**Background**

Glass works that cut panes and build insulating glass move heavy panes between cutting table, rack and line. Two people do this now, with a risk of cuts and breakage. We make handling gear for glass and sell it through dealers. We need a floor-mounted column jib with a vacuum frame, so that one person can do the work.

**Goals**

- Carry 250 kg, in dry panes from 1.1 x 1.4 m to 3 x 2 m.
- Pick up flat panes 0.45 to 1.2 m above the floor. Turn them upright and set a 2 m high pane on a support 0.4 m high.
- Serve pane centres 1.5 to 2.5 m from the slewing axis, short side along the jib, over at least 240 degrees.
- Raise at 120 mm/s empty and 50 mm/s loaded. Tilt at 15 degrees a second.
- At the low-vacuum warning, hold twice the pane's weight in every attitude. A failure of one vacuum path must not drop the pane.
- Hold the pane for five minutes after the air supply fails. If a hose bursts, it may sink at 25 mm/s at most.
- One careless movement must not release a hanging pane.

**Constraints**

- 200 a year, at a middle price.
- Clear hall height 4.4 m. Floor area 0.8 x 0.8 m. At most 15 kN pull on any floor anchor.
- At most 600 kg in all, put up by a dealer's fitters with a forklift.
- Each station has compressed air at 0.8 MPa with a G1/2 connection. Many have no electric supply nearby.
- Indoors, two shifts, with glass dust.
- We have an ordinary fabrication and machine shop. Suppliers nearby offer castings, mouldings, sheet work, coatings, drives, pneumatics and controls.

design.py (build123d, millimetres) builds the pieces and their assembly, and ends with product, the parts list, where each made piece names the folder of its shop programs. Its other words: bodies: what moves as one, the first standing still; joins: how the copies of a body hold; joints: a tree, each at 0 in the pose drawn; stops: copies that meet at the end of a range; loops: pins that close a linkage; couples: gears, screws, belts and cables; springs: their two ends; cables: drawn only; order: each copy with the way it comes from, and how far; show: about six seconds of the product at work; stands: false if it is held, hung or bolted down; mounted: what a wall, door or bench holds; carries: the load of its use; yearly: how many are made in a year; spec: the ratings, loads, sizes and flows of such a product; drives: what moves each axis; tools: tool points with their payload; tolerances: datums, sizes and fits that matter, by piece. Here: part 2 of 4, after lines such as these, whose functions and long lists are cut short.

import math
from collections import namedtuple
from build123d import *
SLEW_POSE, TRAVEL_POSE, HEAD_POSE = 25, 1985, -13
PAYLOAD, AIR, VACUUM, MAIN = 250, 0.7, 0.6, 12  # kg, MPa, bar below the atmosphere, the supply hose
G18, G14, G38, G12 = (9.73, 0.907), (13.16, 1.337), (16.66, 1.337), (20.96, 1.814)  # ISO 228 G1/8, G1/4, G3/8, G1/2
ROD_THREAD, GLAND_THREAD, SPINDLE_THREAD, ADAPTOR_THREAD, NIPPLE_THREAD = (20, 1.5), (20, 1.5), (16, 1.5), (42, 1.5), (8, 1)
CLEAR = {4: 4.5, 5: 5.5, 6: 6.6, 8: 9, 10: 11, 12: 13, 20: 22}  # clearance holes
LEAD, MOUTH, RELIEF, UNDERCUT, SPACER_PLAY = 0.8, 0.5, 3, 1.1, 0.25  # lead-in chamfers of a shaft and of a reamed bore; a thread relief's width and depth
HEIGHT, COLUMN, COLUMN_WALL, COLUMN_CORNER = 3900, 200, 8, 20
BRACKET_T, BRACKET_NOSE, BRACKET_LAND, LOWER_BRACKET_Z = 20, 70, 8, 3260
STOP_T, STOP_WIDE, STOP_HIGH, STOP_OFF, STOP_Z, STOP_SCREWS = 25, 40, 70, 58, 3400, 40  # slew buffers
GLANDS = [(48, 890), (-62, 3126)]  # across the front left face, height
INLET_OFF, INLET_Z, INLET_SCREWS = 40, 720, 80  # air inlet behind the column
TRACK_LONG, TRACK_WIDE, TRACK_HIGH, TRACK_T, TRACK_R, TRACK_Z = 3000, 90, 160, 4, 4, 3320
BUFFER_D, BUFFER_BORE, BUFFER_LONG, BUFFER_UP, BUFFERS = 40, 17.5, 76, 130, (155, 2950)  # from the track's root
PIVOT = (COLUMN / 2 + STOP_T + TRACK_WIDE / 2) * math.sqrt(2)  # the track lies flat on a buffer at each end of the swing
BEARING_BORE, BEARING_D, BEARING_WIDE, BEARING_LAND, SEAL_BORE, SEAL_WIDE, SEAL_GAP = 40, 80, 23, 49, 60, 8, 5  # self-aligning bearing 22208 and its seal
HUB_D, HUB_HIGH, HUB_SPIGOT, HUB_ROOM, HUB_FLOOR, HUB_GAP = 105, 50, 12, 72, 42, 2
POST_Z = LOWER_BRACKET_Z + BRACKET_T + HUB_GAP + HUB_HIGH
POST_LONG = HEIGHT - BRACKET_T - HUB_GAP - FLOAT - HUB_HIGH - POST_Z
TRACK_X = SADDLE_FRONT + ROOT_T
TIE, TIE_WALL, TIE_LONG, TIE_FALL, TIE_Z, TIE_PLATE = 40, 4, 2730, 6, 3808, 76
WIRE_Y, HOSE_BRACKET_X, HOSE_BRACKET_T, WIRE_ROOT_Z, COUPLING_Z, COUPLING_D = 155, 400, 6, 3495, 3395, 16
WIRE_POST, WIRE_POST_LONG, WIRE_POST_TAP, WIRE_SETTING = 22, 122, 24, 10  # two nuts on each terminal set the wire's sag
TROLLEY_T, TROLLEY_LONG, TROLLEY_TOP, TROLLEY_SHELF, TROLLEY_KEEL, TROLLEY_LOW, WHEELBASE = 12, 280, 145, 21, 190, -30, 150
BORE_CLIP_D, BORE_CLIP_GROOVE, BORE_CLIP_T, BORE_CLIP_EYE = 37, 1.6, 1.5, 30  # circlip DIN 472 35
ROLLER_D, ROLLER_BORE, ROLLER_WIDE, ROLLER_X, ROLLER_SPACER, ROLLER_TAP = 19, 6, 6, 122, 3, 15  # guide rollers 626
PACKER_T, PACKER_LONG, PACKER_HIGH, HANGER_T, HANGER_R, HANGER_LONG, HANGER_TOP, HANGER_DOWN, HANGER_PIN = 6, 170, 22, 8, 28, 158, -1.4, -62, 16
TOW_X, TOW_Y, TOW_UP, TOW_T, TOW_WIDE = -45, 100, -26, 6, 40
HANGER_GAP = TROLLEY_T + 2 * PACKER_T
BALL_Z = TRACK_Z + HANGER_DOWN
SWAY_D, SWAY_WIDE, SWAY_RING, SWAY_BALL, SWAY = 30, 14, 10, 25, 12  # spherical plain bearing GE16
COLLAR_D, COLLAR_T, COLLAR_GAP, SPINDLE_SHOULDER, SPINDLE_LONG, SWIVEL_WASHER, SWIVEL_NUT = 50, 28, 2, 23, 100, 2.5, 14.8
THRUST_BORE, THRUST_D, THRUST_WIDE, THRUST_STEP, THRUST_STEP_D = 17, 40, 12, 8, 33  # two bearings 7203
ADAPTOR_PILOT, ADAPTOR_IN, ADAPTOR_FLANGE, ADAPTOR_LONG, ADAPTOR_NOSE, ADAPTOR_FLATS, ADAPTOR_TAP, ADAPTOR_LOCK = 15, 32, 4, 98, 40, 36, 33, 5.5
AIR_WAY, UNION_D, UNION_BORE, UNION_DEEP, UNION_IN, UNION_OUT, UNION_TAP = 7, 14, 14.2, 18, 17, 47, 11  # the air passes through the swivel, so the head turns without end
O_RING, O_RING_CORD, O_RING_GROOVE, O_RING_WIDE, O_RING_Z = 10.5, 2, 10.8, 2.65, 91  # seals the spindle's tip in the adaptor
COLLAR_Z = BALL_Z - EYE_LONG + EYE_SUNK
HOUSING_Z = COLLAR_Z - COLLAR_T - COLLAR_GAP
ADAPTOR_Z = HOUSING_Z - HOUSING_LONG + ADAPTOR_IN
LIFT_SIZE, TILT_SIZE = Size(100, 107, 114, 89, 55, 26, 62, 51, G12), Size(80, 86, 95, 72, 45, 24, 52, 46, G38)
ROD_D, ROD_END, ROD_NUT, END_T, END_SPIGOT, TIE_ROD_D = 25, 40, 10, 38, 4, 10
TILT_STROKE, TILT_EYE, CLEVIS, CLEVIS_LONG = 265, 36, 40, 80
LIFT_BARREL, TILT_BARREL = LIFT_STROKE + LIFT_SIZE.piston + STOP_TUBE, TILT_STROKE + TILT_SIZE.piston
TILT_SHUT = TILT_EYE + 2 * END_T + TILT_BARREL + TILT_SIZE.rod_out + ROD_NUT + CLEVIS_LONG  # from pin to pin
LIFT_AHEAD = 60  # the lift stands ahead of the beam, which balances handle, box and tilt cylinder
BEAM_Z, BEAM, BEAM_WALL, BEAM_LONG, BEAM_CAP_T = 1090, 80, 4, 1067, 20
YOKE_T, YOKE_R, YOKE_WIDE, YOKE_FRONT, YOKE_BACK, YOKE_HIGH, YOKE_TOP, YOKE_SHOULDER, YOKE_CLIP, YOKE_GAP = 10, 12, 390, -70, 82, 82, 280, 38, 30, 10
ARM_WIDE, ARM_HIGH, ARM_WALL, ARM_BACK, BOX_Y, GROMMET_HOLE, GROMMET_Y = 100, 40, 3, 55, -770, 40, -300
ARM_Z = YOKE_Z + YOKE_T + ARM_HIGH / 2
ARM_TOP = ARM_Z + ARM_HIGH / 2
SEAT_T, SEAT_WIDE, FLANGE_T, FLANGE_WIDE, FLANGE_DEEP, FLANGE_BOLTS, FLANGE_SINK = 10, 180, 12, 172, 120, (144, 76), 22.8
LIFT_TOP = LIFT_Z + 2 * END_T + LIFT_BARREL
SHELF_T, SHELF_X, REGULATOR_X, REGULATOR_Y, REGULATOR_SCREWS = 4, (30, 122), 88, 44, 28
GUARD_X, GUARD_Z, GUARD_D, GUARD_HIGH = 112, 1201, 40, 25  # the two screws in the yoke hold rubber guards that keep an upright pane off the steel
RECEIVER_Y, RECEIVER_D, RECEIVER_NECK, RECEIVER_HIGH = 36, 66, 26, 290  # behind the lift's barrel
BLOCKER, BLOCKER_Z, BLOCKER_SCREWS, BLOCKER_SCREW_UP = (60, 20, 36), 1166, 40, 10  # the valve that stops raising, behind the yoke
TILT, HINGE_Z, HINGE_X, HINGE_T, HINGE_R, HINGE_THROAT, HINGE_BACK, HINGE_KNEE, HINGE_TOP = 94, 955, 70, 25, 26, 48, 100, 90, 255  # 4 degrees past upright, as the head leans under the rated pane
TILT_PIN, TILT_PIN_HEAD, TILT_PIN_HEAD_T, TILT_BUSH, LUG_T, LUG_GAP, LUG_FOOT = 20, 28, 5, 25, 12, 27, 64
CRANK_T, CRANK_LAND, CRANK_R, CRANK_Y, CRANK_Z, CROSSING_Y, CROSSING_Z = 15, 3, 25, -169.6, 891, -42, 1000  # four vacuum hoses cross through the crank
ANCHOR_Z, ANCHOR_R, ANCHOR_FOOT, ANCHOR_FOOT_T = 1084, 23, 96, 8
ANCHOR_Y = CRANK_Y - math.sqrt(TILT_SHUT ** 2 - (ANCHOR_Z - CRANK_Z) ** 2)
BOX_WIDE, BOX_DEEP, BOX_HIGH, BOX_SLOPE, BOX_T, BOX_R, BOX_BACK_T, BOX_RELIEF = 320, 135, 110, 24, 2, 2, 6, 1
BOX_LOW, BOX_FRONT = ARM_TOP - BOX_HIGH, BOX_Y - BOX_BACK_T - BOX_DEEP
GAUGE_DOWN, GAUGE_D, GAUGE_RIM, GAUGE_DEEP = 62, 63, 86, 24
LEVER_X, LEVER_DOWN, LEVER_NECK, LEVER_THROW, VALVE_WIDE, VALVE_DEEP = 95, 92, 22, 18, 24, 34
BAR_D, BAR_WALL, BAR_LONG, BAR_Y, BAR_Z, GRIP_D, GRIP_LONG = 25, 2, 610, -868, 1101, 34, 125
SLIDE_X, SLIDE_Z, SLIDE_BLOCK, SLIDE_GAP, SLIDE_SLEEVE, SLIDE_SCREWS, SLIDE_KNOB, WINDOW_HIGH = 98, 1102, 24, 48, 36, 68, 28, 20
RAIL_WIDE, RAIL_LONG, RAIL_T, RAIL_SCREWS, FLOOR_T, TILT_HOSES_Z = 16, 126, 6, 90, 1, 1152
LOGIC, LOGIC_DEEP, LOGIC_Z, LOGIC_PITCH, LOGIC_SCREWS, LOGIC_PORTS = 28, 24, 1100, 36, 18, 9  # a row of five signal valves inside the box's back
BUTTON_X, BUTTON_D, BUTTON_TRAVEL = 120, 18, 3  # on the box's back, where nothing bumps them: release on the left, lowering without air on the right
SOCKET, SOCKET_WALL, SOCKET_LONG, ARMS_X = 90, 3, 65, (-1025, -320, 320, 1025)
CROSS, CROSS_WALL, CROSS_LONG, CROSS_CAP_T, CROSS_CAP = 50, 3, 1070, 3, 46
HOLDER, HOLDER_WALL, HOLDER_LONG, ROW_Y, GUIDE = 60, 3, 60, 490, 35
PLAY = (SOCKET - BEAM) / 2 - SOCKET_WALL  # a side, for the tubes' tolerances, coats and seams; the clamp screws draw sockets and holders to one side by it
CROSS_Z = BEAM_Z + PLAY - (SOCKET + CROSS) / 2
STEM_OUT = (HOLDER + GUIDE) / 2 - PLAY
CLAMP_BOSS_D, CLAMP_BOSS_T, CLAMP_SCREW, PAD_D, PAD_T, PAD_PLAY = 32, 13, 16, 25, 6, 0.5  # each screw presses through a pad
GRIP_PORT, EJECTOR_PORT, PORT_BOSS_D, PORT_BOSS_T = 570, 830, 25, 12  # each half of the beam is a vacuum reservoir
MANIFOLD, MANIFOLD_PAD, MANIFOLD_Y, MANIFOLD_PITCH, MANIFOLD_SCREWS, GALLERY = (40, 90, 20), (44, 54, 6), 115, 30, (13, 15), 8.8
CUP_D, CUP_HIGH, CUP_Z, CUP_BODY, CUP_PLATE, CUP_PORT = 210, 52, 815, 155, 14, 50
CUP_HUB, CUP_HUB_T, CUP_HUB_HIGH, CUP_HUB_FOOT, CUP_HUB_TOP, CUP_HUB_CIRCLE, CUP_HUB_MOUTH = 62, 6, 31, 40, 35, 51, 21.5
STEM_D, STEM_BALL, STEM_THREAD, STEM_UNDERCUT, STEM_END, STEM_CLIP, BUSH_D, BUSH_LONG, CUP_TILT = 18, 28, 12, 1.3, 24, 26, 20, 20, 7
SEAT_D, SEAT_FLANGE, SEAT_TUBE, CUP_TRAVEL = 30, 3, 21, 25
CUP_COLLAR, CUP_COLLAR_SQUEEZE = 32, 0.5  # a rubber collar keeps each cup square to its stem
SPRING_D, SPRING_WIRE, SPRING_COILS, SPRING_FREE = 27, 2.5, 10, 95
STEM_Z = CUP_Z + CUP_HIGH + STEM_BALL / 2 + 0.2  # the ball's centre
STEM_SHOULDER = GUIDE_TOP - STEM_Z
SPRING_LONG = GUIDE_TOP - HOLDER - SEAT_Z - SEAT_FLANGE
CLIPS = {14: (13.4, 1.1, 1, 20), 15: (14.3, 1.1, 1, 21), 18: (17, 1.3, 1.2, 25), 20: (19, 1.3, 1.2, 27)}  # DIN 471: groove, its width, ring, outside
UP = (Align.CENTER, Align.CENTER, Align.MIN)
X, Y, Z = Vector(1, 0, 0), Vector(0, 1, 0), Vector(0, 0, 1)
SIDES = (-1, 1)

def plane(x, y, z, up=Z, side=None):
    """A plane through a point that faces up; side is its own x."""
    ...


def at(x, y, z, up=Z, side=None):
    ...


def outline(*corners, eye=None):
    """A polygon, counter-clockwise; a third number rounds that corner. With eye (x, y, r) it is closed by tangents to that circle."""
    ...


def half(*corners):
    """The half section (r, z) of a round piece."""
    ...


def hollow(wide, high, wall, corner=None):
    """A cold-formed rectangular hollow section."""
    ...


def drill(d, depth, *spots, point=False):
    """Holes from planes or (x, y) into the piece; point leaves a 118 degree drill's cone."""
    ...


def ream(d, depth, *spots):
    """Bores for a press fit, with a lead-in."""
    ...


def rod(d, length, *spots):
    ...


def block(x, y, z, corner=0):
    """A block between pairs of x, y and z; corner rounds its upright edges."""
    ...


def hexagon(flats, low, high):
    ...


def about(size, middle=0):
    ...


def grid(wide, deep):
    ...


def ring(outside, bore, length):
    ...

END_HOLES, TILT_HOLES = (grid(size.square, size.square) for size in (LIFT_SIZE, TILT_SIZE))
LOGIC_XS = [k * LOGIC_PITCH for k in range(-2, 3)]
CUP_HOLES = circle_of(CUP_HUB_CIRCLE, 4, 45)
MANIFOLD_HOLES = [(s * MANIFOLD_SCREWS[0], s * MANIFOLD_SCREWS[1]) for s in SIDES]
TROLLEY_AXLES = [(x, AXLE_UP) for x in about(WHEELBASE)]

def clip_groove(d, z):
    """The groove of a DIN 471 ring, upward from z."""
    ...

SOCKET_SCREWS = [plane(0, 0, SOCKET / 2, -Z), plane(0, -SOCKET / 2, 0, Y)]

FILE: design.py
HOLDER_SCREWS = [plane(-HOLDER / 2, 0, 0, X), plane(0, 0, -HOLDER / 2, Z, Y)]  # the screw underneath keeps an upright pane from cocking the holder on its arm


def make_cup_holder():
    with BuildPart() as part:
        extrude(Plane.XZ * hollow(HOLDER, HOLDER, HOLDER_WALL), HOLDER_LONG / 2, both=True)
        drill(CLAMP_BOSS_D + SPACER_PLAY, HOLDER_WALL, *HOLDER_SCREWS)
    return part.part


GUIDE_ENDS = [plane(0, 0, 0), plane(0, 0, HOLDER, -Z)]


def make_stem_guide():
    with BuildPart() as part:
        block(about(GUIDE), about(GUIDE), (0, HOLDER))
        ream(BUSH_D, HOLDER / 2, *GUIDE_ENDS)
    return part.part


def make_cup_stem():
    """About the centre of its ball."""
    with BuildPart() as part:
        Sphere(STEM_BALL / 2)
        shank, thread, top = STEM_D / 2 - 0.025, STEM_THREAD / 2, STEM_SHOULDER + STEM_END
        revolve(half((0, 0), (shank, 0), (shank, STEM_SHOULDER - LEAD), (shank - LEAD, STEM_SHOULDER), (thread - STEM_UNDERCUT, STEM_SHOULDER), (thread - STEM_UNDERCUT, STEM_SHOULDER + RELIEF),
                     (thread, STEM_SHOULDER + RELIEF), (thread, top - 1.2), (thread - 1.2, top), (0, top)))
        clip_groove(STEM_D, STEM_CLIP)
    return part.part


def make_spring_seat():
    """Guides the spring, and ends the stem's travel."""
    with BuildPart() as part:
        bore, top = (STEM_D + SPACER_PLAY) / 2, SEAT_FLANGE + SPRING_LONG - CUP_TRAVEL
        revolve(half((bore, 0), (SEAT_D / 2, 0), (SEAT_D / 2, SEAT_FLANGE), (SEAT_TUBE / 2, SEAT_FLANGE), (SEAT_TUBE / 2, top), (bore, top)))
    return part.part


CUP_COLLAR_Z = CUP_Z + CUP_HIGH + CUP_HUB_HIGH - CUP_COLLAR_SQUEEZE
CUP_COLLAR_LONG, CUP_COLLAR_BORE = STEM_Z + STEM_CLIP - CUP_COLLAR_Z, STEM_D - 0.5


def make_cup_collar():
    """Squeezed between the hub and the stem's circlip."""
    return ring(CUP_COLLAR, CUP_COLLAR_BORE, CUP_COLLAR_LONG)


def make_cup_spring():
    return ring(SPRING_D, SPRING_D - 2 * SPRING_WIRE, SPRING_LONG)


def make_cup_hub():
    with BuildPart() as part:
        socket, centre, mouth = STEM_BALL / 2 + 0.05, STEM_Z - CUP_Z - CUP_HIGH - 0.05, CUP_HUB_MOUTH / 2
        revolve(half((socket + LEAD, 0), (CUP_HUB / 2, 0), (CUP_HUB / 2, CUP_HUB_T), (CUP_HUB_FOOT / 2, CUP_HUB_T), (CUP_HUB_TOP / 2, CUP_HUB_HIGH), (mouth + 2, CUP_HUB_HIGH),
                     (mouth, CUP_HUB_HIGH - 6), (mouth, centre), (socket, centre), (socket, LEAD)))
        with Locations((0, 0, centre)):
            Sphere(socket, mode=Mode.SUBTRACT)
        drill(CLEAR[5], CUP_HUB_T, *CUP_HOLES)
    return part.part


MANIFOLD_PORTS = [plane(s * MANIFOLD[0] / 2, k * MANIFOLD_PITCH, MANIFOLD[2] / 2, -s * X) for s in SIDES for k in (-1, 0, 1)]
MANIFOLD_END = plane(0, MANIFOLD[1] / 2, MANIFOLD[2] / 2, -Y)
GALLERY_LONG, PORT_TAP = MANIFOLD[1] / 2 + MANIFOLD_PITCH, 8


def make_manifold():
    with BuildPart() as part:
        block(about(MANIFOLD[0]), about(MANIFOLD[1]), (0, MANIFOLD[2]))
        drill(GALLERY, GALLERY_LONG, MANIFOLD_END, point=True)
        drill(GALLERY, MANIFOLD[0], *MANIFOLD_PORTS[:3])
        drill(G18[0], PORT_TAP, *MANIFOLD_PORTS, MANIFOLD_END)
        drill(CLEAR[5], MANIFOLD[2], *MANIFOLD_HOLES)
    return part.part


# Bought: fasteners, bearings and seals

FLATS = {6: 10, 8: 13, 10: 16, 12: 18, 16: 24, 20: 30}


def socket_screw(d, length):
    """ISO 4762"""
    head, key = {4: (7, 3), 5: (8.5, 4), 6: (10, 5), 8: (13, 6), 10: (16, 8)}[d]
    with BuildPart() as part:
        revolve(half((0, -length), (d / 2, -length), (d / 2, 0), (head / 2, 0), (head / 2, 0.9 * d), (head / 2 - 0.1 * d, d), (0, d)))
        with BuildSketch(Plane.XY.offset(d)):
            RegularPolygon(key / 2, 6, major_radius=False)
        extrude(amount=-0.55 * d, mode=Mode.SUBTRACT)
    return part.part


def button_screw(d, length):
    """ISO 7380"""
    with BuildPart() as part:
        revolve(half((0, -length), (d / 2, -length), (d / 2, 0), (0.95 * d, 0), (0.86 * d, 0.22 * d), (0.39 * d, 0.55 * d), (0, 0.55 * d)))
        with BuildSketch(Plane.XY.offset(0.55 * d)):
            RegularPolygon(0.3 * d, 6, major_radius=False)
        extrude(amount=-0.3 * d, mode=Mode.SUBTRACT)
    return part.part


def countersunk_screw(d, length):
    """ISO 10642"""
    with BuildPart() as part:
        revolve(half((0, -length), (d / 2, -length), (d / 2, -0.62 * d), (1.12 * d, 0), (0, 0)))
        with BuildSketch():
            RegularPolygon(0.3 * d, 6, major_radius=False)
        extrude(amount=-0.44 * d, mode=Mode.SUBTRACT)
    return part.part


def set_screw(d, length):
    """ISO 4026"""
    with BuildPart() as part:
        revolve(half((0, -length), (0.35 * d, -length), (d / 2, 0.15 * d - length), (d / 2, 0), (0, 0)))
        with BuildSketch():
            RegularPolygon(d / 4, 6, major_radius=False)
        extrude(amount=-0.5 * d, mode=Mode.SUBTRACT)
    return part.part


def hex_bolt(d, length):
    """ISO 4017"""
    with BuildPart() as part:
        hexagon(FLATS[d], 0, {8: 5.3, 10: 6.4, 12: 7.5}[d])
        rod(d, length, (0, 0, -length))
    return part.part


def nut(d, high, insert=0):
    """ISO 4032, 4035 and, with an insert, 10511"""
    with BuildPart() as part:
        hexagon(FLATS[d], 0, high)
        if insert:
            with Locations((0, 0, high)):
                Cone(0.47 * FLATS[d], 0.6 * d, insert, align=UP)
        drill(d, high + insert, (0, 0))
    return part.part


def stud(d, length):
    with BuildPart() as part:
        rod(d, length)
        chamfer(part.edges().filter_by(GeomType.CIRCLE), 0.1 * d)
    return part.part


def circlip(d):
    """DIN 471"""
    groove, _, thick, outside = CLIPS[d]
    with BuildPart() as part:
        rod(outside, thick)
        drill(groove, thick, (0, 0))
        with Locations((outside / 2, 0)):
            Box(outside - groove + 2, 2.5, thick, align=UP, mode=Mode.SUBTRACT)
    return part.part


def make_bore_circlip():
    with BuildPart() as part:
        rod(BORE_CLIP_D, BORE_CLIP_T)
        drill(BORE_CLIP_EYE, BORE_CLIP_T, (0, 0))
        with Locations((BORE_CLIP_D / 2, 0)):
            Box(BORE_CLIP_D - BORE_CLIP_EYE + 2, 9, BORE_CLIP_T, align=UP, mode=Mode.SUBTRACT)
    return part.part


def make_shoulder_screw():
    grip = HANGER_GAP + 2 * HANGER_T
    with BuildPart() as part:
        revolve(half((0, -grip - 18), (6, -grip - 18), (6, -grip), (HANGER_PIN / 2 - 0.02, -grip), (HANGER_PIN / 2 - 0.02, 0), (12, 0), (12, 10), (11, 11), (0, 11)))
        with BuildSketch(Plane.XY.offset(11)):
            RegularPolygon(4, 6, major_radius=False)
        extrude(amount=-6, mode=Mode.SUBTRACT)
    return part.part


RACE_R = 36.4


def make_slew_inner():
    """With its two rows of rollers."""
    with BuildPart() as part:
        with Locations((0, 0, BEARING_WIDE / 2)):
            Sphere(RACE_R)
            Cylinder(BEARING_D / 2, BEARING_WIDE - 2, mode=Mode.INTERSECT)
        rod(BEARING_LAND, BEARING_WIDE)
        drill(BEARING_BORE, BEARING_WIDE, (0, 0))
    return part.part


def make_slew_outer():
    with BuildPart() as part:
        rod(BEARING_D, BEARING_WIDE)
        with Locations((0, 0, BEARING_WIDE / 2)):
            Sphere(RACE_R + 0.04, mode=Mode.SUBTRACT)
    return part.part


def make_lip_seal():
    with BuildPart() as part:
        lip, skin = SEAL_BORE / 2 - 0.4, BEARING_D / 2 + 0.1
        revolve(half((lip + 1, 0), (skin, 0), (skin, SEAL_WIDE), (skin - 2, SEAL_WIDE), (skin - 2, 2), (lip + 3, 2), (lip + 3, 6), (lip + 1, 6), (lip, 4.5), (lip, 3.5), (lip + 1, 2)))
    return part.part


def make_o_ring():
    with BuildPart() as part:
        Torus((O_RING + O_RING_CORD) / 2, O_RING_CORD / 2)
    return part.part


def make_thrust_inner():
    """With its row of balls."""
    with BuildPart() as part:
        rod(25, THRUST_WIDE)
        with Locations((0, 0, THRUST_WIDE / 2)):
            Torus(14.3, 3.3)
        drill(THRUST_BORE, THRUST_WIDE, (0, 0))
    return part.part


def make_thrust_outer():
    with BuildPart() as part:
        rod(THRUST_D, THRUST_WIDE)
        drill(31, THRUST_WIDE, (0, 0))
        with Locations((0, 0, THRUST_WIDE / 2)):
            Torus(14.3, 3.34, mode=Mode.SUBTRACT)
    return part.part


def make_sway_ball():
    with BuildPart() as part:
        Sphere(SWAY_BALL / 2)
        Box(SWAY_D, SWAY_D, SWAY_WIDE, mode=Mode.INTERSECT)
        drill(HANGER_PIN, SWAY_WIDE, (0, 0, -SWAY_WIDE / 2))
    return part.part


def make_sway_ring():
    with BuildPart() as part:
        Cylinder(SWAY_D / 2, SWAY_RING)
        Sphere(SWAY_BALL / 2 + 0.05, mode=Mode.SUBTRACT)
    return part.part


def make_grease_nipple():
    with BuildPart() as part:
        hexagon(9, 0, 3)
        revolve(half((0, -5.5), (4, -5.5), (4, 0), (2.4, 0), (2.4, 6), (3.25, 7), (3.25, 8.5), (1.5, 10.5), (0, 10.5)))
    return part.part


STOP_BASE = 8


def make_slew_buffer():
    with BuildPart() as part:
        block(about(STOP_WIDE), about(STOP_HIGH), (0, STOP_T), 6)
        fillet(part.edges().group_by(Axis.Z)[-1], 3)
        drill(CLEAR[8], STOP_T, *[(0, y) for y in about(STOP_SCREWS)])
        drill(15, STOP_T, *[(0, y, STOP_BASE) for y in about(STOP_SCREWS)])
    return part.part


def make_pane_guard():
    with BuildPart() as part:
        revolve(half((0, 0), (GUARD_D / 2, 0), (GUARD_D / 2, GUARD_HIGH, 4), (0, GUARD_HIGH)))
        drill(10, 12, (0, 0))
    return part.part


def make_wire_terminal():
    with BuildPart() as part:
        rod(6, 40, (0, 0, -40))
        hexagon(10, 0, 6)
        rod(7, 35)
    return part.part


def make_grip():
    with BuildPart() as part:
        skin, bore = GRIP_D / 2, BAR_D / 2 - 0.4
        revolve(half((bore, 0), (skin + 2, 0), (skin + 2, 5), (skin - 1, 9), (skin, GRIP_LONG / 2), (skin, GRIP_LONG, 4), (0, GRIP_LONG), (0, GRIP_LONG - 4), (bore, GRIP_LONG - 4)))
    return part.part


# Bought: cylinders. Each stands along z on the outer face of its end cap

def cap_port(size):
    return plane(size.cap / 2, 0, END_T / 2, -X)


def cylinder_cap(size, head, eye=False, stop=0):
    with BuildPart() as part:
        block(about(size.cap), about(size.cap), (0, END_T), 10)
        rod(size.bore, 3, (0, 0, -3 if head else END_T))  # spigot in the barrel
        if head:
            rod(size.nose, size.nose_high, (0, 0, END_T))
            rod(44, stop + 3, (0, 0, -stop - 3))  # stop tube
            drill(ROD_D + 0.1, END_T + size.nose_high + stop + 3, (0, 0, -stop - 3))
            drill(ROD_D + 8, 8, (0, 0, END_T + 12))  # rod seal
        elif eye:
            extrude(Plane.YZ * outline((30, 0), (-30, 0), eye=(0, -TILT_EYE, ANCHOR_R)), HINGE_T / 2, both=True)
            drill(TILT_PIN, HINGE_T, plane(-HINGE_T / 2, 0, -TILT_EYE, X))
        else:
            rod(size.nose, END_SPIGOT, (0, 0, -END_SPIGOT))
        drill(10, END_T, *grid(size.square, size.square))
        drill(size.port[0], 14, cap_port(size))
        drill(14, size.cap / 2 - 22, cap_port(size))
        drill(10, END_T / 2 + 3, (28, 0, -3 if head else END_T / 2))
    return part.part


def piston_seals(size):
    return 8, size.piston - 16


def piston_rod(size, shoulder):
    """From the piston's back; 3 mm are left for each cap's spigot."""
    with BuildPart() as part:
        rod(size.bore - 0.2, size.piston - 6, (0, 0, 3))
        rod(ROD_D, shoulder - 3, (0, 0, 3))
        rod(ROD_THREAD[0], ROD_END, (0, 0, shoulder))
        for z in piston_seals(size):
            revolve(half((size.bore / 2 - 6, z + 1), (size.bore, z + 1), (size.bore, z + 7), (size.bore / 2 - 6, z + 7)), mode=Mode.SUBTRACT)
    return part.part


def piston_seal(size):
    return ring(size.bore + 2, size.bore - 12, 4)


def make_rod_clevis():
    """About its pin."""
    with BuildPart() as part:
        block(about(CLEVIS), about(CLEVIS), (-CLEVIS_LONG, CRANK_R))
        chamfer(part.edges().group_by(Axis.Z)[-1].filter_by(Axis.X), 10)
        with Locations((0, 0, -CLEVIS)):
            Box(CLEVIS / 2, CLEVIS, CLEVIS_LONG, align=UP, mode=Mode.SUBTRACT)
        drill(ROD_THREAD[0], CLEVIS_LONG - CLEVIS, (0, 0, -CLEVIS_LONG))
        drill(TILT_PIN, CLEVIS, plane(-CLEVIS / 2, 0, 0, X))
    return part.part


# Bought: air and vacuum parts. A threaded one has its origin on the face that it seats on, and its thread points to -z

STUB, WAY = 6, 6  # how far a push-in port stands out; the bore of the vacuum parts


def ports(*spots):
    """Push-in ports: (hose diameter, plane)."""
    for d, spot in spots:
        rod(d + 2, STUB, spot)


def nipple(thread, length, flats, high):
    rod(thread[0], length, (0, 0, -length))
    hexagon(flats, 0, high)


def make_gland():
    with BuildPart() as part:
        nipple(GLAND_THREAD, 8, 24, 14)
        with Locations((0, 0, 14)):
            Cone(11.5, 8, 8, align=UP)
        drill(MAIN, 30, (0, 0, -8))
    return part.part


def grommet(wall):
    with BuildPart() as part:
        bore, groove = GROMMET_HOLE / 2 - 2, GROMMET_HOLE / 2
        revolve(half((bore, -wall - 1.5), (groove + 2, -wall - 1.5), (groove + 2, -wall), (groove, -wall), (groove, 0), (groove + 3, 0), (groove + 3, 2), (bore, 2)))
    return part.part


INLET_PORT = plane(55, 0, 36, X)


def make_air_inlet():
    with BuildPart() as part:
        block(about(30), about(INLET_SCREWS + 24), (0, 4), 4)
        block((-55, 55), (-26, 26), (4, 64), 4)
        rod(44, 105, plane(33, -26, 36, -Y))  # filter bowl
        rod(38, 48, plane(33, 26, 36, Y))  # regulator knob
        rod(32, 26, plane(-33, 26, 36, Y))  # lockable shut-off
        drill(G12[0], 14, plane(-55, 0, 36, X))
        drill(CLEAR[8], 4, *[(0, y) for y in about(INLET_SCREWS)])
        ports((MAIN, INLET_PORT))
    return part.part


def make_coupling():
    with BuildPart() as part:
        nipple((COUPLING_D, 1.5), 20, 24, 8)
        rod(30, 70, (0, 0, 8))
        rod(MAIN + 4, 92)
    return part.part


REGULATOR_PORTS = [plane(s * 8, -22, -56, -Y) for s in (1, -1)]  # in, out


def make_regulator():
    with BuildPart() as part:
        block(about(44), about(44), (-72, 0), 8)
        drill(5, 10, *[(x, 0, -10) for x in about(REGULATOR_SCREWS)])
        ports(*[(MAIN, p) for p in REGULATOR_PORTS])
    return part.part


def knob(d, high):
    with BuildPart() as part:
        revolve(half((0, 0), (d / 2, 0), (d / 2 - 1.5, high, 3), (0, high)))
    return part.part


LOCK_LONG, LOCK_PORTS = 66, [(d, plane(0, -16, z, -Y)) for d, z in ((8, 24), (4, 48), (4, 36))]  # line, pilot, and a tap: of the chamber on the lift, of the line on the tilt
CHAMBER_TAP, TAP_THREAD, TAP_DEEP = LOCK_PORTS[2][1], (5, 0.8), 5
ORIFICE, RESTRICTOR_HIGH = 1, 14  # the chamber's tap lies behind the check valve, so it is restricted before its hose begins


def lock_valve(thread, screw=0, tapped=False):
    with BuildPart() as part:
        nipple(thread, 11, 24, 8)
        block(about(30), about(32), (8, LOCK_LONG), 4)
        rod(12, LOCK_LONG + screw)  # the throttle's screw
        if tapped:
            drill(TAP_THREAD[0], TAP_DEEP, CHAMBER_TAP.offset(-TAP_DEEP))
        ports(*LOCK_PORTS[:2] if tapped else LOCK_PORTS)
    return part.part


def make_tap_restrictor():
    with BuildPart() as part:
        nipple(TAP_THREAD, 4, 8, RESTRICTOR_HIGH - STUB)
        rod(8, RESTRICTOR_HIGH)
        drill(ORIFICE, RESTRICTOR_HIGH + 4, (0, 0, -4))
    return part.part


THROTTLE_PORT = plane(8, 0, 26, X)


def make_throttle():
    with BuildPart() as part:
        nipple(G14, 8, 17, 8)
        rod(18, 34)
        rod(9, 46)
        ports((8, THROTTLE_PORT))
    return part.part


BLOCKER_IN, BLOCKER_PILOT, BLOCKER_OUT = (plane(x, BLOCKER[1] / 2, BLOCKER[2]) for x in (-20, -5, 17))
BLOCKER_HOLES = [plane(x, BLOCKER[1], BLOCKER_SCREW_UP, -Y) for x in about(BLOCKER_SCREWS)]


def make_raise_blocker():
    with BuildPart() as part:
        block(about(BLOCKER[0]), (0, BLOCKER[1]), (0, BLOCKER[2]), 2)
        drill(G14[0], 10, BLOCKER_OUT.offset(-10))
        drill(CLEAR[5], BLOCKER[1], *BLOCKER_HOLES)
        drill(10, 5, *BLOCKER_HOLES)
        ports((8, BLOCKER_IN), (4, BLOCKER_PILOT))
    return part.part


RECEIVER_IN, RECEIVER_OUT, AIR_CHECK_PORT = plane(-10, 0, RECEIVER_HIGH), plane(12, 0, RECEIVER_HIGH), plane(0, 0, 26)


def make_receiver():
    """Stands on its foot stud."""
    with BuildPart() as part:
        skin, low, top = RECEIVER_D / 2, RECEIVER_NECK, RECEIVER_HIGH
        revolve(half((0, -8), (6, -8), (6, 0), (12, 0), (12, low), (skin, low, 12), (skin, top, 12), (0, top)))
        hexagon(24, 0, 12)
        revolve(half((0, low + 3), (skin - 1.5, low + 3, 12), (skin - 1.5, top - 8, 12), (0, top - 8)), mode=Mode.SUBTRACT)
        drill(G18[0], 8, RECEIVER_IN.offset(-8))
        ports((4, RECEIVER_OUT))
    return part.part


def make_air_check():
    with BuildPart() as part:
        nipple(G18, 6, 14, AIR_CHECK_PORT.origin.Z)
        ports((4, AIR_CHECK_PORT))
    return part.part


def make_silencer():
    with BuildPart() as part:
        nipple(G12, 11, 24, 6)
        with Locations((0, 0, 6)):
            Cone(11, 8, 14, align=UP)
        rod(6, 28)  # the throttle's screw
    return part.part


BRANCH_Z, BRANCH_HIGH = 1285, 50
BRANCH_IN, BRANCH_SCREW = plane(0, -25, BRANCH_HIGH), plane(TIE_ROD_D / 2 + 6, 0, BRANCH_HIGH / 2, -X)
BRANCH_OUT = [(d, plane(x, y, 0, -Z)) for d, x, y in ((8, -11, -20), (8, -6, -31), (6, 11, -31), (6, 11, -20))]
BRANCH_SIGNAL = plane(-12, -21, BRANCH_HIGH)


def make_branch():
    """About the tie rod that its fork grips."""
    with BuildPart() as part:
        block(about(36), (-38, -14), (0, BRANCH_HIGH), 6)
        block((-7, BRANCH_SCREW.origin.X), (-14, 5), (10, BRANCH_HIGH - 10))
        with BuildSketch():
            SlotCenterPoint((0, 5), (0, 0), TIE_ROD_D)
        extrude(amount=BRANCH_HIGH, mode=Mode.SUBTRACT)
        drill(5, 7, BRANCH_SCREW)
        ports((MAIN, BRANCH_IN), (4, BRANCH_SIGNAL), *BRANCH_OUT)
    return part.part


LIFT_PORTS = [(d, plane(VALVE_WIDE / 2, y, -z, X)) for d, y, z in ((4, 18, 9), (8, 18, 19), (8, 18, 29), (4, 2, 31))]  # pilot, up, supply for raising, supply for the pilot
TILT_PORTS = [(8, plane(-VALVE_WIDE / 2, 18, -19, -X)), *((8, plane(x, 36, -27, Y)) for x in about(12))]  # supply, both cylinder ports
LEVER_PIVOT = 6


def lever_valve(spots):
    """About its neck, on the panel's face; the slot's ends stop the lever."""
    throw = math.radians(LEVER_THROW)
    with BuildPart() as part:
        block(about(VALVE_WIDE), (-13, 36), (-BOX_T - VALVE_DEEP, -BOX_T))
        rod(LEVER_NECK, 14, (0, 0, -BOX_T))
        with Locations((0, 0, 1)):
            Box(8.2, 2 * ((12 - LEVER_PIVOT) * math.sin(throw) + 4) / math.cos(throw), 12, align=UP, mode=Mode.SUBTRACT)
        drill(4, LEVER_NECK, plane(-LEVER_NECK / 2, 0, LEVER_PIVOT, X))
        ports(*spots)
    return part.part


def make_valve_lever():
    """About its pivot."""
    with BuildPart() as part:
        revolve(half((0, -3), (4, -3), (4, 22), (6.5, 26), (9, 58, 6), (0, 58)))
        rod(3.9, 16, plane(-8, 0, 0, X))
    return part.part


def make_valve_nut():
    with BuildPart() as part:
        revolve(half((LEVER_NECK / 2, 0), (17, 0), (17, 6), (13, 12), (LEVER_NECK / 2, 12)))
    return part.part


GAUGE_PORTS = [plane(x, 0, -GAUGE_DEEP, -Z) for x in about(16)]


def make_gauge():
    with BuildPart() as part:
        revolve(half((0, -GAUGE_DEEP), (GAUGE_D / 2, -GAUGE_DEEP), (GAUGE_D / 2, 0), (GAUGE_RIM / 2, 0), (GAUGE_RIM / 2, 3), (36, 9), (34, 9), (34, 2), (0, 2)))
        for turn in (150, 125):  # a needle for each circuit
            with Locations(Pos(0, 0, 3) * Rot(0, 0, turn)):
                Box(26, 1.6, 1.5, align=(Align.MIN, Align.CENTER, Align.MIN))
        rod(7, 3, (0, 0, 2))
        ports(*[(4, p) for p in GAUGE_PORTS])
    return part.part


def make_gauge_dial():
    with BuildPart() as part:
        rod(68, 0.8)
        drill(7, 0.8, (0, 0))
        with BuildSketch(Plane.XY.offset(0.8)):
            with PolarLocations(28, 11, -45, 297):
                Rectangle(7, 1.2)
        extrude(amount=-0.4, mode=Mode.SUBTRACT)
    return part.part


def make_gauge_clamp():
    return ring(GAUGE_D + 7, GAUGE_D, 5)


SLIDE_END = SLIDE_GAP / 2 + 20
SLIDE_PORTS = [plane(-SLIDE_END, y, z, -X) for y, z in ((0, 7), (0, 0), (0, -7))]  # supply, grip, release


def make_slide_valve():
    with BuildPart() as part:
        for s in SIDES:
            block(sorted((s * SLIDE_GAP / 2, s * SLIDE_END)), about(SLIDE_BLOCK), about(SLIDE_BLOCK))
        rod(16, SLIDE_GAP, plane(-SLIDE_GAP / 2, 0, 0, X))
        drill(4, 9, *[plane(x, -SLIDE_BLOCK / 2, 0, Y) for x in about(SLIDE_SCREWS)])
        ports(*[(4, p) for p in SLIDE_PORTS])
    return part.part


SLEEVE_KNOB = plane(-13, 0, SLIDE_KNOB, X)


def make_slide_sleeve():
    with BuildPart() as part:
        add(ring(26, 16.1, SLIDE_SLEEVE))
        drill(5, 4.5, SLEEVE_KNOB)
    return part.part


def make_slide_knob():
    with BuildPart() as part:
        revolve(half((0, -4), (2.5, -4), (2.5, 0), (5, 0), (5, 6), (8, 12), (8, 22, 4), (0, 22)))
    return part.part


def front(column, row):
    """A port on a signal valve's face."""
    return plane(column * LOGIC_PORTS, row * LOGIC_PORTS, LOGIC_DEEP)


def upper(column):
    """A port on a signal valve's top."""
    return plane(column * LOGIC_PORTS, LOGIC / 2, LOGIC_DEEP / 2, Y)


# Where a line goes on to a second valve, its port is a twin
LOAD = {"in": front(-1, 0), "out": front(1, -1), "chamber": upper(1), "chamber on": front(0, -1)}
MEMORY = {"air": upper(0), "air to lever": front(-1, 1), "air to slide": front(1, 1), "set": front(-1, 0), "reset": front(0, 1),
          "release 1": upper(-1), "release 2": upper(1), "grip 1": front(-1, -1), "grip 2": front(1, -1)}
SENSOR = {"grip": front(0, -1), "through": front(-1, 0), "alarm": front(1, 0), "vacuum": upper(0), "gauge": front(0, 1)}
WHISTLE = {"alarm": front(0, 0), "alarm on": upper(-1)}
BUTTON = {"in": front(-1, 1), "out": front(0, 0)}


def signal_valve(spots, horn=0):
    """Its back lies on z = 0."""
    with BuildPart() as part:
        block(about(LOGIC), about(LOGIC), (0, LOGIC_DEEP), 2)
        drill(4, 9, *[(x, 0) for x in about(LOGIC_SCREWS)])
        if horn:
            rod(18, horn, plane(LOGIC / 2, 0, LOGIC_DEEP / 2, X))
            drill(12, horn, plane(LOGIC / 2, 0, LOGIC_DEEP / 2, X))
        ports(*[(4, p) for p in spots.values()])
    return part.part


BUTTON_NECK = BOX_BACK_T + 12


def make_button_valve():
    with BuildPart() as part:
        block(about(LOGIC), about(LOGIC), (0, LOGIC_DEEP), 2)
        rod(LEVER_NECK, BUTTON_NECK, (0, 0, -BUTTON_NECK))
        drill(BUTTON_D + 0.1, BUTTON_NECK - BOX_BACK_T, (0, 0, -BUTTON_NECK))
        ports(*[(4, p) for p in BUTTON.values()])
    return part.part


def make_check_valve():
    with BuildPart() as part:
        nipple(G14, 8, 19, 30)
        drill(G14[0], 10, (0, 0, 20))
        drill(WAY, 30, (0, 0, -8))
    return part.part


EJECTOR_IN = plane(-35, 0, 16, -X)


def make_ejector():
    with BuildPart() as part:
        nipple(G14, 8, 17, 5)
        block(about(70), about(22), (5, 27))
        rod(20, 55, plane(35, 0, 16, X))  # silencer
        ports((6, EJECTOR_IN))
        drill(WAY, 24, (0, 0, -8))
        drill(WAY, 95, plane(-5, 0, 16, X))  # diffuser
        drill(1.5, 40, plane(-35 - STUB, 0, 16, X))  # nozzle
    return part.part


GRIP_OUT, GRIP_PILOT = plane(-25, 0, 19, -X), plane(12, 0, 33)


def make_grip_valve():
    with BuildPart() as part:
        nipple(G14, 8, 17, 5)
        block(about(50), about(34), (5, 33))
        rod(12, 14, plane(25, 0, 19, X))  # vent
        drill(G14[0], 10, plane(-25, 0, 19, X))
        ports((4, GRIP_PILOT))
        drill(WAY, 27, (0, 0, -8))
        drill(WAY + 1, 25 + WAY, plane(-25, 0, 19, X))
    return part.part


FILTER_OUT = plane(0, 0, 66)


def make_vacuum_filter():
    with BuildPart() as part:
        nipple(G14, 8, 17, 6)
        rod(26, 60, (0, 0, 6))
        ports((8, FILTER_OUT))
        drill(WAY, 74 + STUB, (0, 0, -8))
    return part.part


FITTING_HIGH = 20


def fitting(hose):
    with BuildPart() as part:
        nipple(G18, 6, 14, FITTING_HIGH - STUB)
        rod(hose + 4, FITTING_HIGH)
        drill(hose - 2, FITTING_HIGH + 6, (0, 0, -6))
    return part.part


CUP_VALVE_LONG, CUP_VALVE_STEM = 32, plane(0, 7, 15, Y)


def make_cup_valve():
    with BuildPart() as part:
        nipple(G18, 6, 14, CUP_VALVE_LONG - STUB)
        rod(12, CUP_VALVE_LONG)
        rod(5, 6, CUP_VALVE_STEM)
        drill(WAY, CUP_VALVE_LONG + 6, (0, 0, -6))
    return part.part


def make_cup_valve_lever():
    with BuildPart() as part:
        block(about(10), (-15, 5), (0, 8), 3)
        drill(5, 6, (0, 0))
    return part.part


def make_port_plug():
    with BuildPart() as part:
        nipple(G18, 6, 14, 5)
    return part.part


ELBOW_PORT = plane(18, 0, 18, X)


def elbow(hose, bore):
    with BuildPart() as part:
        nipple(G14, 8, 17, 8)
        rod(hose + 7, 22 + hose / 2)
        rod(hose + 6, 18, plane(0, 0, 18, X))
        ports((hose, ELBOW_PORT))
        drill(bore, 31, (0, 0, -8))
        drill(bore - 0.2, 18 + STUB, plane(0, 0, 18, X))
    return part.part


def make_suction_cup():
    with BuildPart() as part:
        lip, body, plate = CUP_D / 2, CUP_BODY / 2, CUP_HIGH - CUP_PLATE
        revolve(half((lip - 4, 0), (lip, 0), (lip, 4), (body + 8, 23, 6), (body - 3, 23), (body - 3, 27), (body, 27), (body, plate), (body - 22, plate), (body - 22, 12), (body + 6, 12)))
    return part.part


def make_backing_plate():
    with BuildPart() as part:
        body, low = CUP_BODY / 2, CUP_HIGH - CUP_PLATE
        revolve(half((0, low), (body, low), (body - 3, CUP_HIGH - 3, 6), (body - 16, CUP_HIGH), (0, CUP_HIGH)))
        drill(5, 10, *[(x, y, CUP_HIGH - 10) for x, y in CUP_HOLES])
        drill(G14[0], CUP_PLATE, (-CUP_PORT, 0, low))
    return part.part


# Where the links stand

POLE = Rot(0, 0, 45)

JIB = Pos(0, -PIVOT, 0) * Rot(0, 0, SLEW_POSE - 90)
TRACK = JIB * Pos(TRACK_X, 0, TRACK_Z)
TIE_ROOT = JIB * Pos(TRACK_X, 0, TIE_Z) * Rot(0, TIE_FALL, 0)
TROLLEY = JIB * Pos(TRAVEL_POSE, 0, TRACK_Z)
HANGER = JIB * Pos(TRAVEL_POSE, 0, 0)
AXIS = Pos(HANGER.position) * Rot(0, 0, HEAD_POSE)
HEAD = AXIS * Pos(0, LIFT_AHEAD, 0)
PANEL_AT = HEAD * Pos(0, BOX_Y - BOX_BACK_T, ARM_TOP) * Rot(BOX_SLOPE, 0, 0)
RAM = HEAD * at(0, ANCHOR_Y, ANCHOR_Z, Vector(0, CRANK_Y - ANCHOR_Y, CRANK_Z - ANCHOR_Z).normalized())
RAM_ROD, RAM_SHOULDER = TILT_EYE + END_T, TILT_SHUT - CLEVIS_LONG - ROD_NUT
PIVOT_ENDS = [at(0, -PIVOT, LOWER_BRACKET_Z), at(0, -PIVOT, HEIGHT, -Z)]
HUBS = [JIB * at(0, 0, POST_Z - HUB_HIGH), JIB * at(0, 0, POST_Z + POST_LONG + HUB_HIGH, -Z)]
SLEW_STOPS = [POLE * at(-COLUMN / 2, STOP_OFF, STOP_Z, -X), POLE * at(STOP_OFF, -COLUMN / 2, STOP_Z, -Y)]
INLET = POLE * at(INLET_OFF, COLUMN / 2, INLET_Z, Y, -X)
GLAND_SPOTS = [*(POLE * at(-COLUMN / 2, across, z, -X) for across, z in GLANDS), TROLLEY * at(TOW_X, TOW_Y, TOW_UP, -Z)]
COUPLING = JIB * at(HOSE_BRACKET_X + HOSE_BRACKET_T, WIRE_Y, COUPLING_Z, X)
WIRE_ENDS = [JIB * at(HOSE_BRACKET_X + HOSE_BRACKET_T, WIRE_Y, WIRE_ROOT_Z, X), TRACK * at(BUFFERS[1] - WIRE_POST / 2, WIRE_Y, BUFFER_UP, -X)]
WHEELS = [TROLLEY * at(x, 0, z, s * Y, -Z) for x, z in TROLLEY_AXLES for s in SIDES]
ROLLERS = [TROLLEY * at(s * ROLLER_X, 0, TROLLEY_SHELF, -Z) for s in SIDES]
BALL = HANGER * at(0, 0, BALL_Z, -Y)
SPINDLE = HANGER * at(0, 0, COLLAR_Z, -Z)
HOUSING, ADAPTOR = AXIS * at(0, 0, HOUSING_Z, -Z, -Y), AXIS * at(0, 0, ADAPTOR_Z, -Z)
THRUSTS = [Pos(0, 0, z) for z in (0, THRUST_WIDE + THRUST_STEP)]
UNION_ELBOWS = [HANGER * at(-COLLAR_D / 2, 0, COLLAR_Z - UNION_IN, -X, Y), AXIS * at(ADAPTOR_FLATS / 2, 0, ADAPTOR_Z - UNION_OUT, X, Z)]
REGULATOR = AXIS * Pos(REGULATOR_X, REGULATOR_Y, LIFT_TOP)
LOCK = AXIS * at(LIFT_SIZE.cap / 2, 0, LIFT_TOP - END_T / 2, X, -Z)
BRANCH = AXIS * Pos(*END_HOLES[2], BRANCH_Z)
RECEIVER = HEAD * Pos(0, RECEIVER_Y, ARM_TOP + SEAT_T)
AIR_CHECK = RECEIVER * Location(RECEIVER_IN)
RAISE_BLOCKER = HEAD * Pos(0, YOKE_BACK, BLOCKER_Z)
THROTTLE = RAISE_BLOCKER * Location(BLOCKER_OUT)
TILT_LOCKS = [RAM * at(TILT_SIZE.cap / 2, 0, TILT_EYE + END_T / 2 + z, X, -Z) for z in (0, TILT_BARREL + END_T)]
LOAD_AT, SENSOR_1, MEMORY_AT, SENSOR_2, WHISTLE_AT, *BUTTONS = (HEAD * at(x, BOX_Y - BOX_BACK_T, LOGIC_Z, -Y) for x in (*LOGIC_XS, -BUTTON_X, BUTTON_X))
SENSORS = [SENSOR_1, SENSOR_2]
VALVES = [PANEL_AT * Pos(s * LEVER_X, -LEVER_DOWN, 0) for s in SIDES]
GAUGE = PANEL_AT * Pos(0, -GAUGE_DOWN, 0)
SLIDE = HEAD * Pos(SLIDE_X, BOX_FRONT + BOX_T + SLIDE_BLOCK / 2, SLIDE_Z)
SLEEVE = SLIDE * at(-SLIDE_GAP / 2, 0, 0, X)
PINS = [*(HEAD * at(s * (HINGE_X + LUG_GAP / 2 + LUG_T), 0, HINGE_Z, -s * X) for s in SIDES), HEAD * at(LUG_GAP / 2 + LUG_T, ANCHOR_Y, ANCHOR_Z, -X)]
CRANK_PIN = HEAD * at(CLEVIS / 2, CRANK_Y, CRANK_Z, -X)
BEAM_ENDS = [HEAD * at(s * (CRANK_T / 2 + BEAM_LONG), 0, BEAM_Z, s * X) for s in SIDES]
SOCKETS = [HEAD * Pos(x, -PLAY, BEAM_Z + PLAY) for x in ARMS_X]
CROSS_ARMS = [HEAD * Pos(x, 0, CROSS_Z) for x in ARMS_X]
STATIONS = [(x, s * ROW_Y) for x in ARMS_X for s in SIDES]
HOLDERS = [HEAD * Pos(x, y, 0) * Rot(0, 0, 180 * (x < 0)) for x, y in STATIONS]  # their x points outboard
STEMS = [h * Pos(STEM_OUT, 0, 0) for h in HOLDERS]
ELBOWS = [c * at(-CUP_PORT, 0, CUP_Z + CUP_HIGH, Z, -Y if x * y > 0 else Y) for c, (x, y) in zip(STEMS, STATIONS)]  # each looks toward the beam
CHECKS = [HEAD * at(s * EJECTOR_PORT, BEAM / 2, BEAM_Z, Y, s * X) for s in SIDES]
EJECTORS = [c * Pos(0, 0, 30) for c in CHECKS]
GRIP_VALVES = [HEAD * at(s * GRIP_PORT, BEAM / 2, BEAM_Z, Y, s * X) for s in SIDES]
FILTERS = [v * Location(GRIP_OUT) for v in GRIP_VALVES]
MANIFOLDS = [HEAD * Pos(x, MANIFOLD_Y, CROSS_Z + CROSS / 2 + MANIFOLD_PAD[2]) for x in ARMS_X[1:3]]
OUTLETS = [[m * at(face * MANIFOLD[0] / 2, k * MANIFOLD_PITCH, MANIFOLD[2] / 2, face * X, face * Y) for face in (s, -s) for k in (-1, 0, 1)]
           for m, s in zip(MANIFOLDS, SIDES)]  # of each manifold: the outer face, then the inner one, front to back
FEEDS, CUP_VALVES, GAUGE_TAPS = [o[0] for o in OUTLETS], [valve for o in OUTLETS for valve in o[1:5]], [o[5] for o in OUTLETS]


def spread(piece, frames, *spots):
    """Copies of a piece: in each frame, at each spot."""
    frames = frames if isinstance(frames, list) else [frames]
    return [frame * (s if isinstance(s, Location) else Pos(*s)) * piece for frame in frames for s in spots or [(0, 0, 0)]]


def screwed(hole, out=0):
    """The place of a screw that enters a hole, with its head out above the face."""
    return Location(hole) * Rot(180, 0, 0) * Pos(0, 0, out)


CLAMPS = [*(s * screwed(p) for s in SOCKETS for p in SOCKET_SCREWS), *(h * Pos(-PLAY, 0, CROSS_Z - PLAY) * screwed(p) for h in HOLDERS for p in HOLDER_SCREWS)]


# Hoses

def place(frame, x=0, y=0, z=0):
    return (frame * Pos(x, y, z)).position


def way(frame, direction):
    return place(frame, *direction) - place(frame)


def via(body, frame, *points):
    return [(body, place(frame, *p)) for p in points]


def leaving(body, frame, spot, lead, mouth=STUB):
    """A port's mouth, and the first corner straight in front of it."""
    return via(body, frame * Location(spot), (0, 0, mouth), (0, 0, mouth + lead))


def entering(*port):
    return leaving(*port)[::-1]


def laid(d, *corners):
    """Points and directions along straight runs, with each corner rounded to 3.3 diameters."""
    runs = [(b[1] - a[1]).normalized() for a, b in zip(corners, corners[1:])]
    points = [(*corners[0], runs[0])]
    for (body, corner), before, after in zip(corners[1:], runs, runs[1:]):
        reach = 3.3 * d * math.tan(math.radians(before.get_angle(after)) / 2)
        points += [(body, corner - before * reach, before), (body, corner + after * reach, after)] if reach > 1 else [(body, corner, after)]
    return [*points, (*corners[-1], runs[-1])]


def coiled(frame, spine, radius, start, quarters, bodies):
    """A spiral hose about a spine of (turn, x, y, z) that begins toward start; its turns are shared between two bodies."""
    def on_coil(turn):
        a, b = next((a, b) for a, b in zip(spine, spine[1:]) if turn <= b[0] or b is spine[-1])
        middle = Vector(a[1:]) + (Vector(b[1:]) - Vector(a[1:])) * ((turn - a[0]) / (b[0] - a[0]))
        return place(frame, *(middle + (start[0] * math.cos(math.tau * turn) + start[1] * math.sin(math.tau * turn)) * radius))
    return [(bodies[k > quarters / 2], on_coil(k / 4), (on_coil(k / 4 + 0.001) - on_coil(k / 4 - 0.001)).normalized()) for k in range(quarters + 1)]


def hose(d, points, finish="#e8301c plastic"):
    return {"d": d, "finish": finish, "through": [[body, [round(v, 2) for v in p], [round(v, 4) for v in t]] for body, p, t in points]}


def supply_hoses():
    (low, low_z), (high, high_z) = GLANDS
    riser = laid(MAIN, *leaving("column", INLET, INLET_PORT, 140), *via("column", POLE, (-168, low, low_z), (-50, low, low_z), (-50, high, high_z), (-165, high, high_z)),
                 *via("column", Pos(), (0, -PIVOT, 3190)), *via("jib", JIB, (110, 85, 3262), (250, 50, 3295)), *via("jib", COUPLING, (0, 0, -75), (0, 0, -20)))
    # The last two turns hang free of the wire, so that the trolley can run back past the stack
    along = coiled(JIB, [(0, 620, WIRE_Y, 3458), (8, 1200, WIRE_Y, 3431), (17.5, 1790, WIRE_Y, 3414), (18, 1822, WIRE_Y, 3392), (19.75, 1925, WIRE_Y, 3392)], 40, (-Z, Y), 79, ("jib", "trolley"))
    gland = [("trolley", place(GLAND_SPOTS[2], 0, 0, z), -Z) for z in (-14, 26)]
    loop = laid(MAIN, gland[1][:2], *via("trolley", TROLLEY, (TOW_X, TOW_Y, -78)), *entering("hanger", UNION_ELBOWS[0], ELBOW_PORT, 156))
    spiral = [("jib", place(COUPLING, 0, 0, 92), way(COUPLING, Z)), *along, gland[0], *loop]
    lead = laid(MAIN, *leaving("rod", UNION_ELBOWS[1], ELBOW_PORT, 54), *via("rod", AXIS, (86, 48, 3125), (86, 80, 3122)))
    drop = coiled(AXIS, [(0, 48, 100, 3118), (4, 16, 104, 2880), (12, -34, 104, 2470), (19, -75, 104, 2170), (21, -92, 104, 2085), (24.5, -105, 100, 2030)], 38, (X, Y), 98, ("rod", "carrier"))
    tail = laid(MAIN, *via("carrier", AXIS, (-142, 35, 2020), (-132, -44, 2010), (-65, -88, 2070), (50, -88, 2190)), *entering("carrier", REGULATOR, REGULATOR_PORTS[0], 95))
    down = laid(MAIN, *leaving("carrier", REGULATOR, REGULATOR_PORTS[1], 75), *via("carrier", AXIS, (50, -68, 2230)), *entering("carrier", BRANCH, BRANCH_IN, 80))
    return [hose(MAIN, points) for points in (riser, spiral, [*lead, *drop, *tail], down)]


def ties():
    """A cord holds the spiral's end to the barrel, and a tie the lift's hose to its tie rod."""
    cord = laid(3, *via("carrier", AXIS, (-104, -56, 2036), (-54, -74, 2068), (-20, -58, 2100), (20, -58, 2138), (46, -60, 2166)))
    return [hose(3, cord, "black plastic"), hose(2, coiled(AXIS, [(0, -49, -55, 1699), (1, -49, -55, 1701)], 17.5, (X, Y), 4, ("carrier", "carrier")), "black plastic")]


def guide_wire():
    """It sags under the spiral hose."""
    root, tip = (via("jib", end * Pos(0, 0, WIRE_SETTING), (0, 0, 35), (0, 0, 60)) for end in WIRE_ENDS)
    return hose(4, laid(4, *root, *via("jib", JIB, (1200, WIRE_Y, 3462), (1870, WIRE_Y, 3443)), *tip[::-1]), "steel")


def up_the_arm(x, z, hole):
    """From the box along the inside of the handle arm, and up through its grommet."""
    y, low = GROMMET_Y + hole[1], ARM_Z - 5 - 0.65 * hole[1]
    return via("carrier", HEAD, (x, BOX_Y + 60, z), (hole[0], GROMMET_Y - 90, low), (hole[0], y, low), (hole[0], y, ARM_TOP + 44 - hole[1]))


def from_valve(valve, port, hole):
    """From a lever valve's side, past the gauge and out of the arm."""
    x, z = 41 * SIDES[valve], ARM_TOP + port.origin.Z / math.cos(math.radians(BOX_SLOPE))
    return [*leaving("carrier", VALVES[valve], port, LEVER_X - VALVE_WIDE / 2 - STUB - abs(x)), *via("carrier", HEAD, (x, BOX_Y - 8, z)), *up_the_arm(x, z, hole)]


SIGNAL_Z, GAP_Y = ARM_Z - 11, (ARM_BACK + YOKE_BACK - YOKE_T) / 2  # signal hoses lie on the arm's floor, and leave its open end in the yoke's corner


def from_signal(valve, port, x):
    """From the top of a signal valve into the arm."""
    return [*leaving("carrier", valve, port, 8), *via("carrier", HEAD, (x, BOX_Y - 18, SIGNAL_Z))]


def through_the_arm(valve, port, x, z):
    return [*from_signal(valve, port, x), *via("carrier", HEAD, (x, ARM_BACK - 25, SIGNAL_Z), (x, GAP_Y, z))]


def to_the_frame(lane, side):
    """Along the yoke's corner and down behind the beam: the hose passes to the frame along the tilt axis"""
    x, z, low = side * (YOKE_WIDE / 2 + 18 - 6 * lane), ARM_Z + 12 - 6 * lane, HINGE_Z + 7 * (lane - 1)
    return [*via("carrier", HEAD, (x, GAP_Y, z), (x, GAP_Y, 1040), (x, 0, low)), *via("frame", HEAD, (side * (264 - 6 * lane), 0, low))]


def control_hoses():
    branch = [leaving("carrier", BRANCH, spot, lead) for (_, spot), lead in zip(BRANCH_OUT, (47, 47, 117, 109))]
    line, pilot = (entering("carrier", LOCK, spot, 46) for _, spot in LOCK_PORTS[:2])
    chamber = entering("carrier", LOCK, CHAMBER_TAP, 38, RESTRICTOR_HIGH)
    runs = [(8, [*from_valve(0, LIFT_PORTS[1][1], (-10, 4)), *via("carrier", AXIS, (-15, -78, 1232), (-52, -66, 1340), (-52, -66, 2290)), *line]),
            (4, [*from_valve(0, LIFT_PORTS[0][1], (-1, 12)), *via("carrier", AXIS, (0, -72, 1236), (5, -66, 1340), (62, -56, 1480), (64, -56, 2190), (114, -64, 2300)), *pilot]),
            (4, [*from_signal(LOAD_AT, LOAD["chamber"], -32), *up_the_arm(-32, SIGNAL_Z, (5, 10)), *via("carrier", AXIS, (6, -72, 1236), (10, -64, 1340), (58, -52, 1470), (62, -51, 2190), (102, -60, 2300)), *chamber]),
            (8, [*from_valve(1, TILT_PORTS[0][1], (-4, -8)), *branch[0][::-1]]),
            (8, [*branch[1], *via("carrier", HEAD, (104, -135, 1232), (104, 92, 1262)), *entering("carrier", RAISE_BLOCKER, BLOCKER_IN, 54)]),
            (8, [*from_valve(0, LIFT_PORTS[2][1], (7, -4)), *via("carrier", HEAD, (114, -150, 1222)), *entering("carrier", THROTTLE, THROTTLE_PORT, 83)]),
            (4, [*leaving("carrier", BRANCH, BRANCH_SIGNAL, 50), *via("carrier", HEAD, (68, -114, 1450), (68, -12, 1545)), *entering("carrier", AIR_CHECK, AIR_CHECK_PORT, 23)]),
            (4, [*through_the_arm(MEMORY_AT, MEMORY["air"], 0, ARM_Z - 5), *via("carrier", HEAD, (96, GAP_Y, ARM_Z - 5), (96, GAP_Y - 8, 1235), (48, 40, 1300), (48, 40, 1516)), *entering("carrier", RECEIVER, RECEIVER_OUT, 20)]),
            (4, [*through_the_arm(WHISTLE_AT, WHISTLE["alarm on"], 32, SIGNAL_Z), *via("carrier", HEAD, (128, GAP_Y, SIGNAL_Z), (128, GAP_Y, 1254), (60, 92, 1254)), *entering("carrier", RAISE_BLOCKER, BLOCKER_PILOT, 46)])]
    for k, (s, (_, port), lock) in enumerate(zip(SIDES, TILT_PORTS[1:], TILT_LOCKS)):
        x = LEVER_X + port.origin.X
        runs.append((8, [*leaving("carrier", VALVES[1], port, 14), *via("carrier", HEAD, (x, BOX_Y + 25 + 150 * k, TILT_HOSES_Z)), *entering("tilt barrel", lock, LOCK_PORTS[0][1], 56)]))
        runs.append((4, [*leaving("tilt barrel", lock, LOCK_PORTS[2][1], 20 + 3 * s), *entering("tilt barrel", TILT_LOCKS[1 - k], LOCK_PORTS[1][1], 20 + 3 * s)]))
        runs.append((6, [*branch[2 + k], *via("carrier", HEAD, (57, -80, 1166 + 4 * s), (57 + 8 * k, GAP_Y, ARM_Z + 12)), *to_the_frame(0, s),
                         *via("frame", HEAD, (s * 262, 56, 1030), (s * 262, 60, 1106), (s * 400, 88, 1106), (s * 680, 88, 1106)), *entering("frame", EJECTORS[k], EJECTOR_IN, 45)]))
        runs.append((4, [*through_the_arm(MEMORY_AT, MEMORY[f"release {k + 1}"], s * LOGIC_PORTS, ARM_Z + 6), *to_the_frame(1, s),
                         *via("frame", HEAD, (s * 255, 52, 1035), (s * 255, 56, BEAM_Z)), *entering("frame", GRIP_VALVES[k], GRIP_PILOT, 21)]))
        runs.append((4, [*through_the_arm(SENSORS[k], SENSOR["vacuum"], s * 24, ARM_Z), *to_the_frame(2, s), *entering("frame", GAUGE_TAPS[k], Plane.XY, 28, FITTING_HIGH)]))
    return [hose(d, laid(d, *corners)) for d, corners in runs]


def signal_hoses():
    """Inside the box"""
    def link(valve, port, other, other_port, lead=14):
        return [*leaving("carrier", valve, port, lead), *entering("carrier", other, other_port, lead)]

    def over_the_bar(port, x):
        return [*leaving("carrier", SLIDE, port, 14), *via("carrier", HEAD, (x, BAR_Y - 22, 1120), (x, BAR_Y + 18, 1120))]

    runs = [[*over_the_bar(SLIDE_PORTS[0], 9), *entering("carrier", MEMORY_AT, MEMORY["air to slide"], 14)],
            [*over_the_bar(SLIDE_PORTS[1], 0), *entering("carrier", MEMORY_AT, MEMORY["reset"], 14)],
            [*over_the_bar(SLIDE_PORTS[2], -20), *via("carrier", HEAD, (-70, BAR_Y + 28, 1109)), *entering("carrier", BUTTONS[0], BUTTON["in"], 30)],
            link(BUTTONS[0], BUTTON["out"], LOAD_AT, LOAD["in"]), link(LOAD_AT, LOAD["out"], MEMORY_AT, MEMORY["set"], 19), link(LOAD_AT, LOAD["chamber on"], BUTTONS[1], BUTTON["in"], 34),
            link(SENSOR_1, SENSOR["alarm"], SENSOR_2, SENSOR["through"], 25), link(SENSOR_2, SENSOR["alarm"], WHISTLE_AT, WHISTLE["alarm"]),
            [*leaving("carrier", MEMORY_AT, MEMORY["air to lever"], 30), *entering("carrier", VALVES[0], LIFT_PORTS[3][1], 14)]]
    for k, sensor in enumerate(SENSORS):
        runs += [link(MEMORY_AT, MEMORY[f"grip {k + 1}"], sensor, SENSOR["grip"]), [*leaving("carrier", GAUGE, GAUGE_PORTS[k], 12), *entering("carrier", sensor, SENSOR["gauge"], 18)]]
    return [hose(4, laid(4, *corners)) for corners in runs]
